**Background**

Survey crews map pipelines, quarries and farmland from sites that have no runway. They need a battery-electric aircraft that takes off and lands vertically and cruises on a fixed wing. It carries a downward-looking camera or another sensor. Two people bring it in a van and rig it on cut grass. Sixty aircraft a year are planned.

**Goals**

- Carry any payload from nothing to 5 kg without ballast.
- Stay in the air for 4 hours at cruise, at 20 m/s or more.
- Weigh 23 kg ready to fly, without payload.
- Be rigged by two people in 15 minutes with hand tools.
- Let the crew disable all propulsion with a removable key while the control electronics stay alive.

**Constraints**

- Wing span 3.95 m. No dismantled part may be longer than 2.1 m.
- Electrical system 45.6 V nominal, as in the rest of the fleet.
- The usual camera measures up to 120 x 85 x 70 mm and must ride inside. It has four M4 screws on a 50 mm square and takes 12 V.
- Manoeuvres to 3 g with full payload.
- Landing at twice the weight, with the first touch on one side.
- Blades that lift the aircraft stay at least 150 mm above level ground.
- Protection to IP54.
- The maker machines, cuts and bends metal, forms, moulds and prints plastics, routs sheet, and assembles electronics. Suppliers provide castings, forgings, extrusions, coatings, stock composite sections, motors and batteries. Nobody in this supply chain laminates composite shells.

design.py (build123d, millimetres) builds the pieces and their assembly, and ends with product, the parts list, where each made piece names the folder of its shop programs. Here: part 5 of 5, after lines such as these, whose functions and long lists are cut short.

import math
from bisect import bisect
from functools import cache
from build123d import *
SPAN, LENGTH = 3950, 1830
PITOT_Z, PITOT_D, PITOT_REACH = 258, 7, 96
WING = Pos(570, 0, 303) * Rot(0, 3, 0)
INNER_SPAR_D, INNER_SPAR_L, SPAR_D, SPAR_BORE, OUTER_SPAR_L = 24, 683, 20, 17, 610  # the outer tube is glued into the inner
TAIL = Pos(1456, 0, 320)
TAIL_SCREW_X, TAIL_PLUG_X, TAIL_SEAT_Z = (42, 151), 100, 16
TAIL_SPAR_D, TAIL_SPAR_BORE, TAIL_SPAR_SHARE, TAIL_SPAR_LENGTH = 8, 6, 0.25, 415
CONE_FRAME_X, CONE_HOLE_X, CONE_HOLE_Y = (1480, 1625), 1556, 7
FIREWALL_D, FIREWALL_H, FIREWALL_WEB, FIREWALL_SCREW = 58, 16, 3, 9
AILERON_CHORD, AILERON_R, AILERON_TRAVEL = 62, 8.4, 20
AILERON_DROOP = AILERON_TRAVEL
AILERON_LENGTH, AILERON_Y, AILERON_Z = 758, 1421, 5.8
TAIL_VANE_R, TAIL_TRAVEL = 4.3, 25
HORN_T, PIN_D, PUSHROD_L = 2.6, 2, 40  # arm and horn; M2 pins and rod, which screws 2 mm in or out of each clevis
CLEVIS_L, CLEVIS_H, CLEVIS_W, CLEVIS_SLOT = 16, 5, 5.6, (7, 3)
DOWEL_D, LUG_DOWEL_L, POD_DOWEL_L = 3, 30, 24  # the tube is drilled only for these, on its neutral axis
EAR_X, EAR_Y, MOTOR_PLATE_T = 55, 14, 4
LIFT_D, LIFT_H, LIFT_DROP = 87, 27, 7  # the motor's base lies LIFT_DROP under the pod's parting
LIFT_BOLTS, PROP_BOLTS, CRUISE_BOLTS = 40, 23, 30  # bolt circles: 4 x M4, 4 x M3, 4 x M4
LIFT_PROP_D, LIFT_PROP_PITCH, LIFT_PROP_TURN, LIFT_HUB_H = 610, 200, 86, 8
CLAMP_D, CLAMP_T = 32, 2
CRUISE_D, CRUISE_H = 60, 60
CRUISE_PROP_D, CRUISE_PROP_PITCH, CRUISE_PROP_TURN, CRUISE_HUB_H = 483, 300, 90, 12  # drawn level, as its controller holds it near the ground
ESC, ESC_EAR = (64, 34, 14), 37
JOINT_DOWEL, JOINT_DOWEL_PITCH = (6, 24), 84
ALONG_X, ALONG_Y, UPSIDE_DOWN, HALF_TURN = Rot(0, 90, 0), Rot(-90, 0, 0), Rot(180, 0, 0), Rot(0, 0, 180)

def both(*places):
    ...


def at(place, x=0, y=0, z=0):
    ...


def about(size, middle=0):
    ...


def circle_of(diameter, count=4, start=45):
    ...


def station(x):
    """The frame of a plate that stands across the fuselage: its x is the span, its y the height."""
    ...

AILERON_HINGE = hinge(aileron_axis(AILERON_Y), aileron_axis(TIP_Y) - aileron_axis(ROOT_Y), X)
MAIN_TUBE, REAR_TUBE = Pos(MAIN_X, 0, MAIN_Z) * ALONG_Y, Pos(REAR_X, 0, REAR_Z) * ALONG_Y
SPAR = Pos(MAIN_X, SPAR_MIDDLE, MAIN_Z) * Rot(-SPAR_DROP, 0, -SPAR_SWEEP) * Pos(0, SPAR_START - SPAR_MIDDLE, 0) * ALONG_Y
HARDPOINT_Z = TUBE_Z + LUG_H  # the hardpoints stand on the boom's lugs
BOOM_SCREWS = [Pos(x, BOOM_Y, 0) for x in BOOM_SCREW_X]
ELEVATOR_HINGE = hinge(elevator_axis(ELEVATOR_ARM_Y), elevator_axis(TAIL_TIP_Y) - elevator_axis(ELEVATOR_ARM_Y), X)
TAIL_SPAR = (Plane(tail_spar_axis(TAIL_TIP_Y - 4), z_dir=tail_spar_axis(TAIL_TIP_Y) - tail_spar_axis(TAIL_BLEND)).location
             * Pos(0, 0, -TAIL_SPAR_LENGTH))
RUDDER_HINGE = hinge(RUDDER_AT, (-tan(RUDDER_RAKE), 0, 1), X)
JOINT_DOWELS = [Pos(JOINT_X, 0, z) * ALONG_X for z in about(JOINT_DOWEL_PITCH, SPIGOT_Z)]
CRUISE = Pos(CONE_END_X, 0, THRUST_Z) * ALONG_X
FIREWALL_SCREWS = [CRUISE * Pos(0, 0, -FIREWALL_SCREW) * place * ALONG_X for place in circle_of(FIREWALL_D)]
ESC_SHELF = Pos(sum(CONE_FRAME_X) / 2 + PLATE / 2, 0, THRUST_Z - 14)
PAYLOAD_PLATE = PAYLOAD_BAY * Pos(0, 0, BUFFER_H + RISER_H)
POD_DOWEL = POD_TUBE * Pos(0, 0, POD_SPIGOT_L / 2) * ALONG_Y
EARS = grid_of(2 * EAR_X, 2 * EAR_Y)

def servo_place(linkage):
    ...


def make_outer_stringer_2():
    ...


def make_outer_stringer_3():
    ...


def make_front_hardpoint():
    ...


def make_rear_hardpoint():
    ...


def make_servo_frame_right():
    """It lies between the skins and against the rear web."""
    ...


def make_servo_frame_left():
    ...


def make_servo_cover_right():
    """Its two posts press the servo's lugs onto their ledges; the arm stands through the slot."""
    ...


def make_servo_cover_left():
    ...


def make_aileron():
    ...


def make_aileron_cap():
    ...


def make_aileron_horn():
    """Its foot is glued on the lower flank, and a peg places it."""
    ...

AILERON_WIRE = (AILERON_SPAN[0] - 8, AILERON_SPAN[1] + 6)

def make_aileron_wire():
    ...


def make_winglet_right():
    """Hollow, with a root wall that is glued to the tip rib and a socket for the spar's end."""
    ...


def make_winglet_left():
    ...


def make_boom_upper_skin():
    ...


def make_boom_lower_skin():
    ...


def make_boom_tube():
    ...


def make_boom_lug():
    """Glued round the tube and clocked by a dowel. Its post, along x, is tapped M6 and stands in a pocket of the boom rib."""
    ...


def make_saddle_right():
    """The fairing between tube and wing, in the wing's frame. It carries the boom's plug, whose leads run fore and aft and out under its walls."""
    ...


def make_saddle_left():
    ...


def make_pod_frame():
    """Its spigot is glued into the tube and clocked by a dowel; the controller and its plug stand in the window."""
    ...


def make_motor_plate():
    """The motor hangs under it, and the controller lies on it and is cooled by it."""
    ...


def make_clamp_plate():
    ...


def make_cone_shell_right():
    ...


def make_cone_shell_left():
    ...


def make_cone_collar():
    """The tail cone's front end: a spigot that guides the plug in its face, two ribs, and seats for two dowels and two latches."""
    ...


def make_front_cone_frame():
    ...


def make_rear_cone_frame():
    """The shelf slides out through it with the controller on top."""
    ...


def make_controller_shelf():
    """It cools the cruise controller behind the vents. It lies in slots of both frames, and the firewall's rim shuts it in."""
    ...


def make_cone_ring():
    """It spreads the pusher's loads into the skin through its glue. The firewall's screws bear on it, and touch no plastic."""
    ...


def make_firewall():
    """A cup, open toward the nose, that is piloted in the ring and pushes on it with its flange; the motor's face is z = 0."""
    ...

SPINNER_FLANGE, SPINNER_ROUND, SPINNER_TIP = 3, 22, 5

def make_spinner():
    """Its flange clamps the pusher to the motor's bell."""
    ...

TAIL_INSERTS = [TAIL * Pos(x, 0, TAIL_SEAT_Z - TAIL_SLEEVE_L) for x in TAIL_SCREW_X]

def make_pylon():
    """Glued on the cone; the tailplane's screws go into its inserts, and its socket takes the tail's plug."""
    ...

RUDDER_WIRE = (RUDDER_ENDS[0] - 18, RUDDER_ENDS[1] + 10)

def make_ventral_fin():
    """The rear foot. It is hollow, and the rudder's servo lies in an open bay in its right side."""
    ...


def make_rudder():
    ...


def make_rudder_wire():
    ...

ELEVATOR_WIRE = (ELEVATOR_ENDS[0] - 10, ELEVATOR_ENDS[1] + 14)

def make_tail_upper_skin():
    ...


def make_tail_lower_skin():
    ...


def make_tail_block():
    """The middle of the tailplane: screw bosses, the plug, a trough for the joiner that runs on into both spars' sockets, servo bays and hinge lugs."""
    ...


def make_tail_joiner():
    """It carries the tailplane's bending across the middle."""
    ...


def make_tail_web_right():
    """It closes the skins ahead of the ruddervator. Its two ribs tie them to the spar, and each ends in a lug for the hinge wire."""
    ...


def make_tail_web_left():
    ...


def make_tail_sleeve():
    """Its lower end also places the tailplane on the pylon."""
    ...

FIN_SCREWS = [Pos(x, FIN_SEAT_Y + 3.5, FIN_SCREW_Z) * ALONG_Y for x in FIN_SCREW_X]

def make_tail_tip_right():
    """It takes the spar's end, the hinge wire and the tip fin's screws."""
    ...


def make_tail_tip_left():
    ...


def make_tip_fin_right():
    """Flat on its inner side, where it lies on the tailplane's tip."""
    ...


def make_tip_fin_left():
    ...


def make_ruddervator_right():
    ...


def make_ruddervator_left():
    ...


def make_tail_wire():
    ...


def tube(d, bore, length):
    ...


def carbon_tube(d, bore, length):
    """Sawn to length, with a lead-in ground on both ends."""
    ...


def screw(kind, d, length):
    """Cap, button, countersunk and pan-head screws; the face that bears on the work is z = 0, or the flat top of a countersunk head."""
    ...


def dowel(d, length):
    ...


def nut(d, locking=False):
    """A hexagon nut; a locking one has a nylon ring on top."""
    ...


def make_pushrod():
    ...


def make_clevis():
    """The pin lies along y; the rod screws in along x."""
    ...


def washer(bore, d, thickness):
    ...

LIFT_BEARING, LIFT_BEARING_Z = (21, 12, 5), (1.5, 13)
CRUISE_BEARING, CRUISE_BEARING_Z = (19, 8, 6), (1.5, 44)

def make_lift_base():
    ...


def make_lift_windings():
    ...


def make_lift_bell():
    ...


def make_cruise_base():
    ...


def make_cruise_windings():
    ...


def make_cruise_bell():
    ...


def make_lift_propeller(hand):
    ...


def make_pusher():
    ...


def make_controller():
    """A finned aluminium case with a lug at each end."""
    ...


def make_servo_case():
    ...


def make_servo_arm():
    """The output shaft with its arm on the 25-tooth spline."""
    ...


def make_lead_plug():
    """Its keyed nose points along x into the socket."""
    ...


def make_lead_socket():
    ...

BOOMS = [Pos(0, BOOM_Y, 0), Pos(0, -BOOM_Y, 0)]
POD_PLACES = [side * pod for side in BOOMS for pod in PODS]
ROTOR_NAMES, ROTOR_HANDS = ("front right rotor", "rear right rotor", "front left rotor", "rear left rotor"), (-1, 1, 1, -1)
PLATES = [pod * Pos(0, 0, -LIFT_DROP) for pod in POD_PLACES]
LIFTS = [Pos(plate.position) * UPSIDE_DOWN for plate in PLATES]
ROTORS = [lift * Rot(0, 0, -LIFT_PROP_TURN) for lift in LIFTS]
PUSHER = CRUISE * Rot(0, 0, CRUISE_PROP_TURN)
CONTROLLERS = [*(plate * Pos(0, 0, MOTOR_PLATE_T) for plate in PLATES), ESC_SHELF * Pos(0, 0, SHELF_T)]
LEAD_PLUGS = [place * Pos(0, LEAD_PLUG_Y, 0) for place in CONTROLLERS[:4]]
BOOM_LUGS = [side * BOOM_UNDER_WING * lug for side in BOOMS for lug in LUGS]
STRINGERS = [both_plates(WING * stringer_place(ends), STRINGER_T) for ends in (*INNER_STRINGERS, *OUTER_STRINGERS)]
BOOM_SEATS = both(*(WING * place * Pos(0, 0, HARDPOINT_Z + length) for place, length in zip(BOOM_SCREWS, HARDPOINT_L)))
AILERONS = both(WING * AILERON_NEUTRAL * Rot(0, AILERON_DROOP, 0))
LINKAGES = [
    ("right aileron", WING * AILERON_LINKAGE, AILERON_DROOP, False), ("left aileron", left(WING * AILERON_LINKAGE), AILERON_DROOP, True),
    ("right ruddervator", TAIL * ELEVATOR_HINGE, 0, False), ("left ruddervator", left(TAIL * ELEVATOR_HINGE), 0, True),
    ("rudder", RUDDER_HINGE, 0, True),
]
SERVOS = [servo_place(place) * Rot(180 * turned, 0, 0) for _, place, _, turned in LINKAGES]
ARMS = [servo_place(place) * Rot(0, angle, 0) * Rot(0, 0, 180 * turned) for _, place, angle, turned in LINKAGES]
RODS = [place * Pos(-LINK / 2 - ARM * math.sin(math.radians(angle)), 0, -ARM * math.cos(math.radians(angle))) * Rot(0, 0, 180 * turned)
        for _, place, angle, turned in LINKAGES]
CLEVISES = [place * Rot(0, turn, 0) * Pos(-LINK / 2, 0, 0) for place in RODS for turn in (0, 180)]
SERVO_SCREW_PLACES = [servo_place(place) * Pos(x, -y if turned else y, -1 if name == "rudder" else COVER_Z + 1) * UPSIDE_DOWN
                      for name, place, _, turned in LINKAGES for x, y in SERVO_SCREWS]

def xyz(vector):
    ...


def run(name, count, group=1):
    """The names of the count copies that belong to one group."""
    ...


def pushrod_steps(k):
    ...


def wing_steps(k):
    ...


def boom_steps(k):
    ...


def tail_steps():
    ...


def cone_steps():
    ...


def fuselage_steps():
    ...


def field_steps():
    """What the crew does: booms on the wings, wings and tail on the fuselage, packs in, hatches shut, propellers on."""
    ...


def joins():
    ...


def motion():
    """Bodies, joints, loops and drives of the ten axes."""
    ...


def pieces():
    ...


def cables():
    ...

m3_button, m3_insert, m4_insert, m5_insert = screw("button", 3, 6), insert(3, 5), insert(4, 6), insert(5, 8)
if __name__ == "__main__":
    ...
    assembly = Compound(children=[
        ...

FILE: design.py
        *[place * make_outer_stringer_2() for place in STRINGERS[4]],  # Outer stringer 2
        *[place * make_outer_stringer_3() for place in STRINGERS[5]],  # Outer stringer 3
        *[place * make_front_hardpoint() for place in both(WING * BOOM_SCREWS[0] * Pos(0, 0, HARDPOINT_Z))],  # Front hardpoint
        *[place * make_rear_hardpoint() for place in both(WING * BOOM_SCREWS[1] * Pos(0, 0, HARDPOINT_Z))],  # Rear hardpoint
        WING * make_winglet_right(),  # Winglet right-1
        WING * make_winglet_left(),  # Winglet left-1

        WING * make_servo_frame_right(),  # Servo frame right-1
        WING * make_servo_frame_left(),  # Servo frame left-1
        *[place * make_aileron() for place in AILERONS],  # Aileron
        *[place * end * Pos(0, AILERON_LENGTH / 2 - 1, 0) * make_aileron_cap() for place in AILERONS for end in (Location(), UPSIDE_DOWN)],  # Aileron cap
        *[place * make_aileron_horn() for place in AILERONS],  # Aileron horn
        *[place * make_aileron_wire() for place in both(WING * AILERON_HINGE * ALONG_Y * Pos(0, 0, AILERON_WIRE[0]))],  # Aileron wire
        # Servos and linkages: ailerons, ruddervators, rudder
        *[place * make_servo_case() for place in SERVOS],  # Servo
        *[place * make_servo_arm() for place in ARMS],  # Servo arm
        *[place * Pos(PUSHROD_L / 2, 0, 0) * ALONG_X * make_pushrod() for place in RODS],  # Pushrod
        *[place * make_clevis() for place in CLEVISES],  # Clevis
        *[place * Pos(CLEVIS_L, 0, 0) * ALONG_X * nut(2) for place in CLEVISES],  # Rod nut
        *[place * Pos(0, CLEVIS_W / 2, 0) * ALONG_Y * screw("cap", 2, 8) for place in CLEVISES],  # Clevis pin
        *[place * Pos(0, -CLEVIS_W / 2, 0) * Rot(90, 0, 0) * nut(2, locking=True) for place in CLEVISES],  # Pin nut
        *[servo_place(LINKAGES[k][1]) * make_servo_cover_right() for k in (0, 2)],  # Servo cover right
        *[servo_place(LINKAGES[k][1]) * make_servo_cover_left() for k in (1, 3)],  # Servo cover left
        *[place * screw("pan", 2.2, 13) for place in SERVO_SCREW_PLACES[:8]],  # Servo screw
        *[place * screw("pan", 2.2, 6.5) for place in SERVO_SCREW_PLACES[8:]],  # Rudder servo screw
        # Booms
        *[place * make_boom_tube() for place in BOOMS],  # Boom tube
        *[place * make_boom_upper_skin() for place in BOOMS],  # Boom upper skin
        *[place * make_boom_lower_skin() for place in BOOMS],  # Boom lower skin
        WING * make_saddle_right(),  # Saddle right-1
        WING * make_saddle_left(),  # Saddle left-1
        *[place * make_boom_lug() for place in BOOM_LUGS],  # Boom lug
        *[place * ALONG_Y * Pos(0, 0, -LUG_DOWEL_L / 2) * dowel(DOWEL_D, LUG_DOWEL_L) for place in BOOM_LUGS],  # Lug dowel
        *[place * washer(6.4, 12, 1.6) for place in BOOM_SEATS],  # Boom washer
        *[place * Pos(0, 0, 1.6) * screw("cap", 6, 40) for place in BOOM_SEATS],  # Boom screw
        *[place * make_pod_frame() for place in POD_PLACES],  # Pod frame
        *[place * POD_DOWEL * Pos(0, 0, -POD_DOWEL_L / 2) * dowel(DOWEL_D, POD_DOWEL_L) for place in POD_PLACES],  # Pod dowel
        *[place * make_motor_plate() for place in PLATES],  # Motor plate
        *[place * ear * UPSIDE_DOWN * screw("cap", 3, 10) for place in PLATES for ear in EARS],  # Plate screw
        *[place * Pos(0, 0, MOTOR_PLATE_T) * bolt * screw("sunk", 4, 8) for place in PLATES for bolt in circle_of(LIFT_BOLTS)],  # Lift motor screw
        *[place * make_controller() for place in CONTROLLERS],  # Controller
        *[place * Pos(x, 0, 2) * m3_button for place in CONTROLLERS for x in about(2 * ESC_EAR)],  # Controller screw
        *[place * make_lead_plug() for place in LEAD_PLUGS],  # Lead plug
        *[place * make_lead_socket() for place in LEAD_PLUGS],  # Lead socket
        *[place * make_lift_base() for place in LIFTS],  # Lift motor base
        *[place * make_lift_windings() for place in LIFTS],  # Lift motor windings
        *[place * Pos(0, 0, z) * tube(*LIFT_BEARING) for place in LIFTS for z in LIFT_BEARING_Z],  # Lift motor bearing
        *[place * make_lift_bell() for place in ROTORS],  # Lift motor bell
        *[place * Pos(0, 0, LIFT_H) * make_lift_propeller(1) for place in ROTORS[1:3]],  # Propeller CW
        *[place * Pos(0, 0, LIFT_H) * make_lift_propeller(-1) for place in ROTORS[::3]],  # Propeller CCW
        *[place * Pos(0, 0, LIFT_H + LIFT_HUB_H) * make_clamp_plate() for place in ROTORS],  # Clamp plate
        *[place * Pos(0, 0, LIFT_H + LIFT_HUB_H + CLAMP_T) * bolt * screw("button", 3, 16) for place in ROTORS for bolt in circle_of(PROP_BOLTS)],  # Propeller screw
        # Tail cone
        Location() * make_cone_shell_right(),  # Cone shell right-1
        Location() * make_cone_shell_left(),  # Cone shell left-1
        Location() * make_cone_collar(),  # Cone collar-1
        *[place * Pos(0, 0, -JOINT_DOWEL[1] / 2) * dowel(*JOINT_DOWEL) for place in JOINT_DOWELS],  # Joint dowel
        station(CONE_FRAME_X[0]) * make_front_cone_frame(),  # Front cone frame-1
        station(CONE_FRAME_X[1]) * make_rear_cone_frame(),  # Rear cone frame-1
        ESC_SHELF * make_controller_shelf(),  # Controller shelf-1
        CRUISE * make_cone_ring(),  # Cone ring-1
        CRUISE * make_firewall(),  # Firewall-1
        *[place * screw("button", 3, 8) for place in FIREWALL_SCREWS],  # Firewall screw
        CRUISE * make_cruise_base(),  # Cruise motor base-1
        CRUISE * make_cruise_windings(),  # Cruise motor windings-1
        *[CRUISE * Pos(0, 0, z) * tube(*CRUISE_BEARING) for z in CRUISE_BEARING_Z],  # Cruise motor bearing
        PUSHER * make_cruise_bell(),  # Cruise motor bell-1
        *[CRUISE * Pos(0, 0, -FIREWALL_WEB) * bolt * UPSIDE_DOWN * screw("cap", 4, 8) for bolt in circle_of(CRUISE_BOLTS)],  # Cruise motor screw
        PUSHER * Pos(0, 0, CRUISE_H) * make_pusher(),  # Pusher-1
        PUSHER * Pos(0, 0, CRUISE_H + CRUISE_HUB_H) * make_spinner(),  # Spinner-1
        *[PUSHER * Pos(0, 0, CRUISE_H + CRUISE_HUB_H + SPINNER_FLANGE) * bolt * screw("button", 3, 20) for bolt in circle_of(PROP_BOLTS)],  # Pusher screw
        Location() * make_pylon(),  # Pylon-1
        *[place * m5_insert for place in TAIL_INSERTS],  # Pylon insert
        Location() * make_ventral_fin(),  # Ventral fin-1
        RUDDER_HINGE * make_rudder(),  # Rudder-1
        RUDDER_HINGE * ALONG_Y * Pos(0, 0, RUDDER_WIRE[0]) * make_rudder_wire(),  # Rudder wire-1
        # Tailplane
        TAIL * make_tail_upper_skin(),  # Tail upper skin-1
        TAIL * make_tail_lower_skin(),  # Tail lower skin-1
        TAIL * make_tail_block(),  # Tail block-1
        *[place * make_tail_sleeve() for place in TAIL_INSERTS],  # Tail sleeve
        *[place * carbon_tube(TAIL_SPAR_D, TAIL_SPAR_BORE, TAIL_SPAR_LENGTH) for place in both(TAIL * TAIL_SPAR)],  # Tail spar
        TAIL * make_tail_joiner(),  # Tail joiner-1
        TAIL * make_tail_web_right(),  # Tail web right-1
        TAIL * make_tail_web_left(),  # Tail web left-1
        TAIL * make_tail_tip_right(),  # Tail tip right-1
        TAIL * make_tail_tip_left(),  # Tail tip left-1
        Location() * make_tip_fin_right(),  # Tip fin right-1
        Location() * make_tip_fin_left(),  # Tip fin left-1
        *[place * screw("pan", 2.9, 13) for place in both(*FIN_SCREWS)],  # Fin screw
        LINKAGES[2][1] * make_ruddervator_right(),  # Ruddervator right-1
        LINKAGES[3][1] * make_ruddervator_left(),  # Ruddervator left-1
        *[place * make_tail_wire() for place in both(TAIL * ELEVATOR_HINGE * ALONG_Y * Pos(0, 0, ELEVATOR_WIRE[0]))],  # Tail wire
        *[TAIL * Pos(x, 0, TAIL_SEAT_Z) * washer(5.3, 10, 1) for x in TAIL_SCREW_X],  # Tail washer
        *[TAIL * Pos(x, 0, TAIL_SEAT_Z + 1) * screw("cap", 5, 30) for x in TAIL_SCREW_X],  # Tail screw
    ])

    product = {
        "name": "VTOL fixed-wing survey drone, 3.95 m span",
        "yearly": 60,
        "pieces": pieces(),
        **motion(),
        "joins": joins(),
        "tools": [{"on": "Payload plate-1", "at": xyz(at(PAYLOAD_PLATE)), "payload_kg": 5}],
        "balances": True,
        # Rails
        #   45.6 V: four packs, each with its own 150 A plug on the power board, which joins them into two strings with a 125 A fuse each;
        #   Drives' bus: behind the board's 200 A relay. The arming key carries the relay's coil current and first charges the controllers;
        #     pulling it cuts all five drives, and leaves autopilot, radios and servos alive.
        #   Rail board, fed ahead of the relay through a 5 A fuse and the side switch: 7.4 V 5 A three times (the right servos, the left ones,
        #     the rudder; 2.5 A each at stall), 5 V 3 A avionics, 12 V 3 A payload.
        # Drives, on PTFE-insulated wire
        #   Lift motors (27 A in hover, 75 A peak): an 80 A controller in each pod, three phase leads of 10 AWG; a 150 A plug on the power board and
        #     8 AWG to each boom's plug, 10 AWG in the boom.
        #   Cruise motor: its angle sensor reports to its controller, which holds the pusher level below 10 m.
        #   Five servos: pulses from the autopilot, and each its own fused feed and return from the rail board, through the root, cone and tail plugs.
        # Inputs of the autopilot: airspeed sensor, satellite antenna, data radio and receiver with an aerial each, safety button, the payload's
        # exposure mark, and the packs' voltage, current and charge from the rail board's meter, over I2C.
        # Each pack, controller and servo has a keyed plug in its lead; the leads are potted into the blind-mate plugs, laced at the eyes and grommets
        # and sleeved where they pass metal; the hoses are pushed onto barbs
        # Sealant closes both holes from the cone into the ventral fin, round the rudder's lead: the fin has no drain
        "cables": cables(),
        # The latches are screwed on once and then only snapped shut in the field; the order shows them going on last
        "order": [*map(pushrod_steps, range(1, 6)), *wing_steps(1), *wing_steps(2), *boom_steps(1), *boom_steps(2), *cone_steps(), *tail_steps(),
                  *fuselage_steps(), *field_steps()],
        "show": [
            {"move": {**dict.fromkeys(ROTOR_NAMES, 1080), "right aileron": -AILERON_DROOP, "left aileron": -AILERON_DROOP}, "seconds": 1.5, "steady": True},
            {"move": {**dict.fromkeys(ROTOR_NAMES, 2160), "pusher": 900}, "seconds": 1.5, "steady": True},
            {"move": {"pusher": 1620, "right aileron": -2 * AILERON_TRAVEL, "left aileron": 0, "rudder": TAIL_TRAVEL}, "seconds": 1, "steady": True},
            {"move": {"pusher": 2340, "right aileron": 0, "left aileron": -2 * AILERON_TRAVEL, "rudder": -TAIL_TRAVEL,
                      "right ruddervator": -TAIL_TRAVEL, "left ruddervator": -TAIL_TRAVEL}, "seconds": 1, "steady": True},
            {"move": {"pusher": 3060, "right aileron": -AILERON_DROOP, "left aileron": -AILERON_DROOP, "rudder": 0,
                      "right ruddervator": TAIL_TRAVEL, "left ruddervator": TAIL_TRAVEL}, "seconds": 1, "steady": True},
        ],
        # The loads are a rotor's full thrust, and the payload and the wing's lift at 3 g.
        "spec": {"grams": 23000, "size": [LENGTH + PITOT_REACH, SPAN, None], "volts": 45.6, "ip": 54, "run_hours": 4,
                 "loads": [*({"on": plate, "newtons": 125, "way": [0, 0, 1]} for plate in run("Motor plate", 2)), {"on": "Payload plate-1", "newtons": 150, "way": [0, 0, -1]},
                           {"on": "Inner spar-1", "newtons": 240, "way": [0, 0, 1], "at": xyz(at(WING * SPAR, z=INNER_SPAR_L - 80))},
                           {"on": "Wing main sleeve-1", "newtons": 200, "way": [0, 0, 1], "at": xyz(at(WING * MAIN_TUBE, z=400))}]},
    }
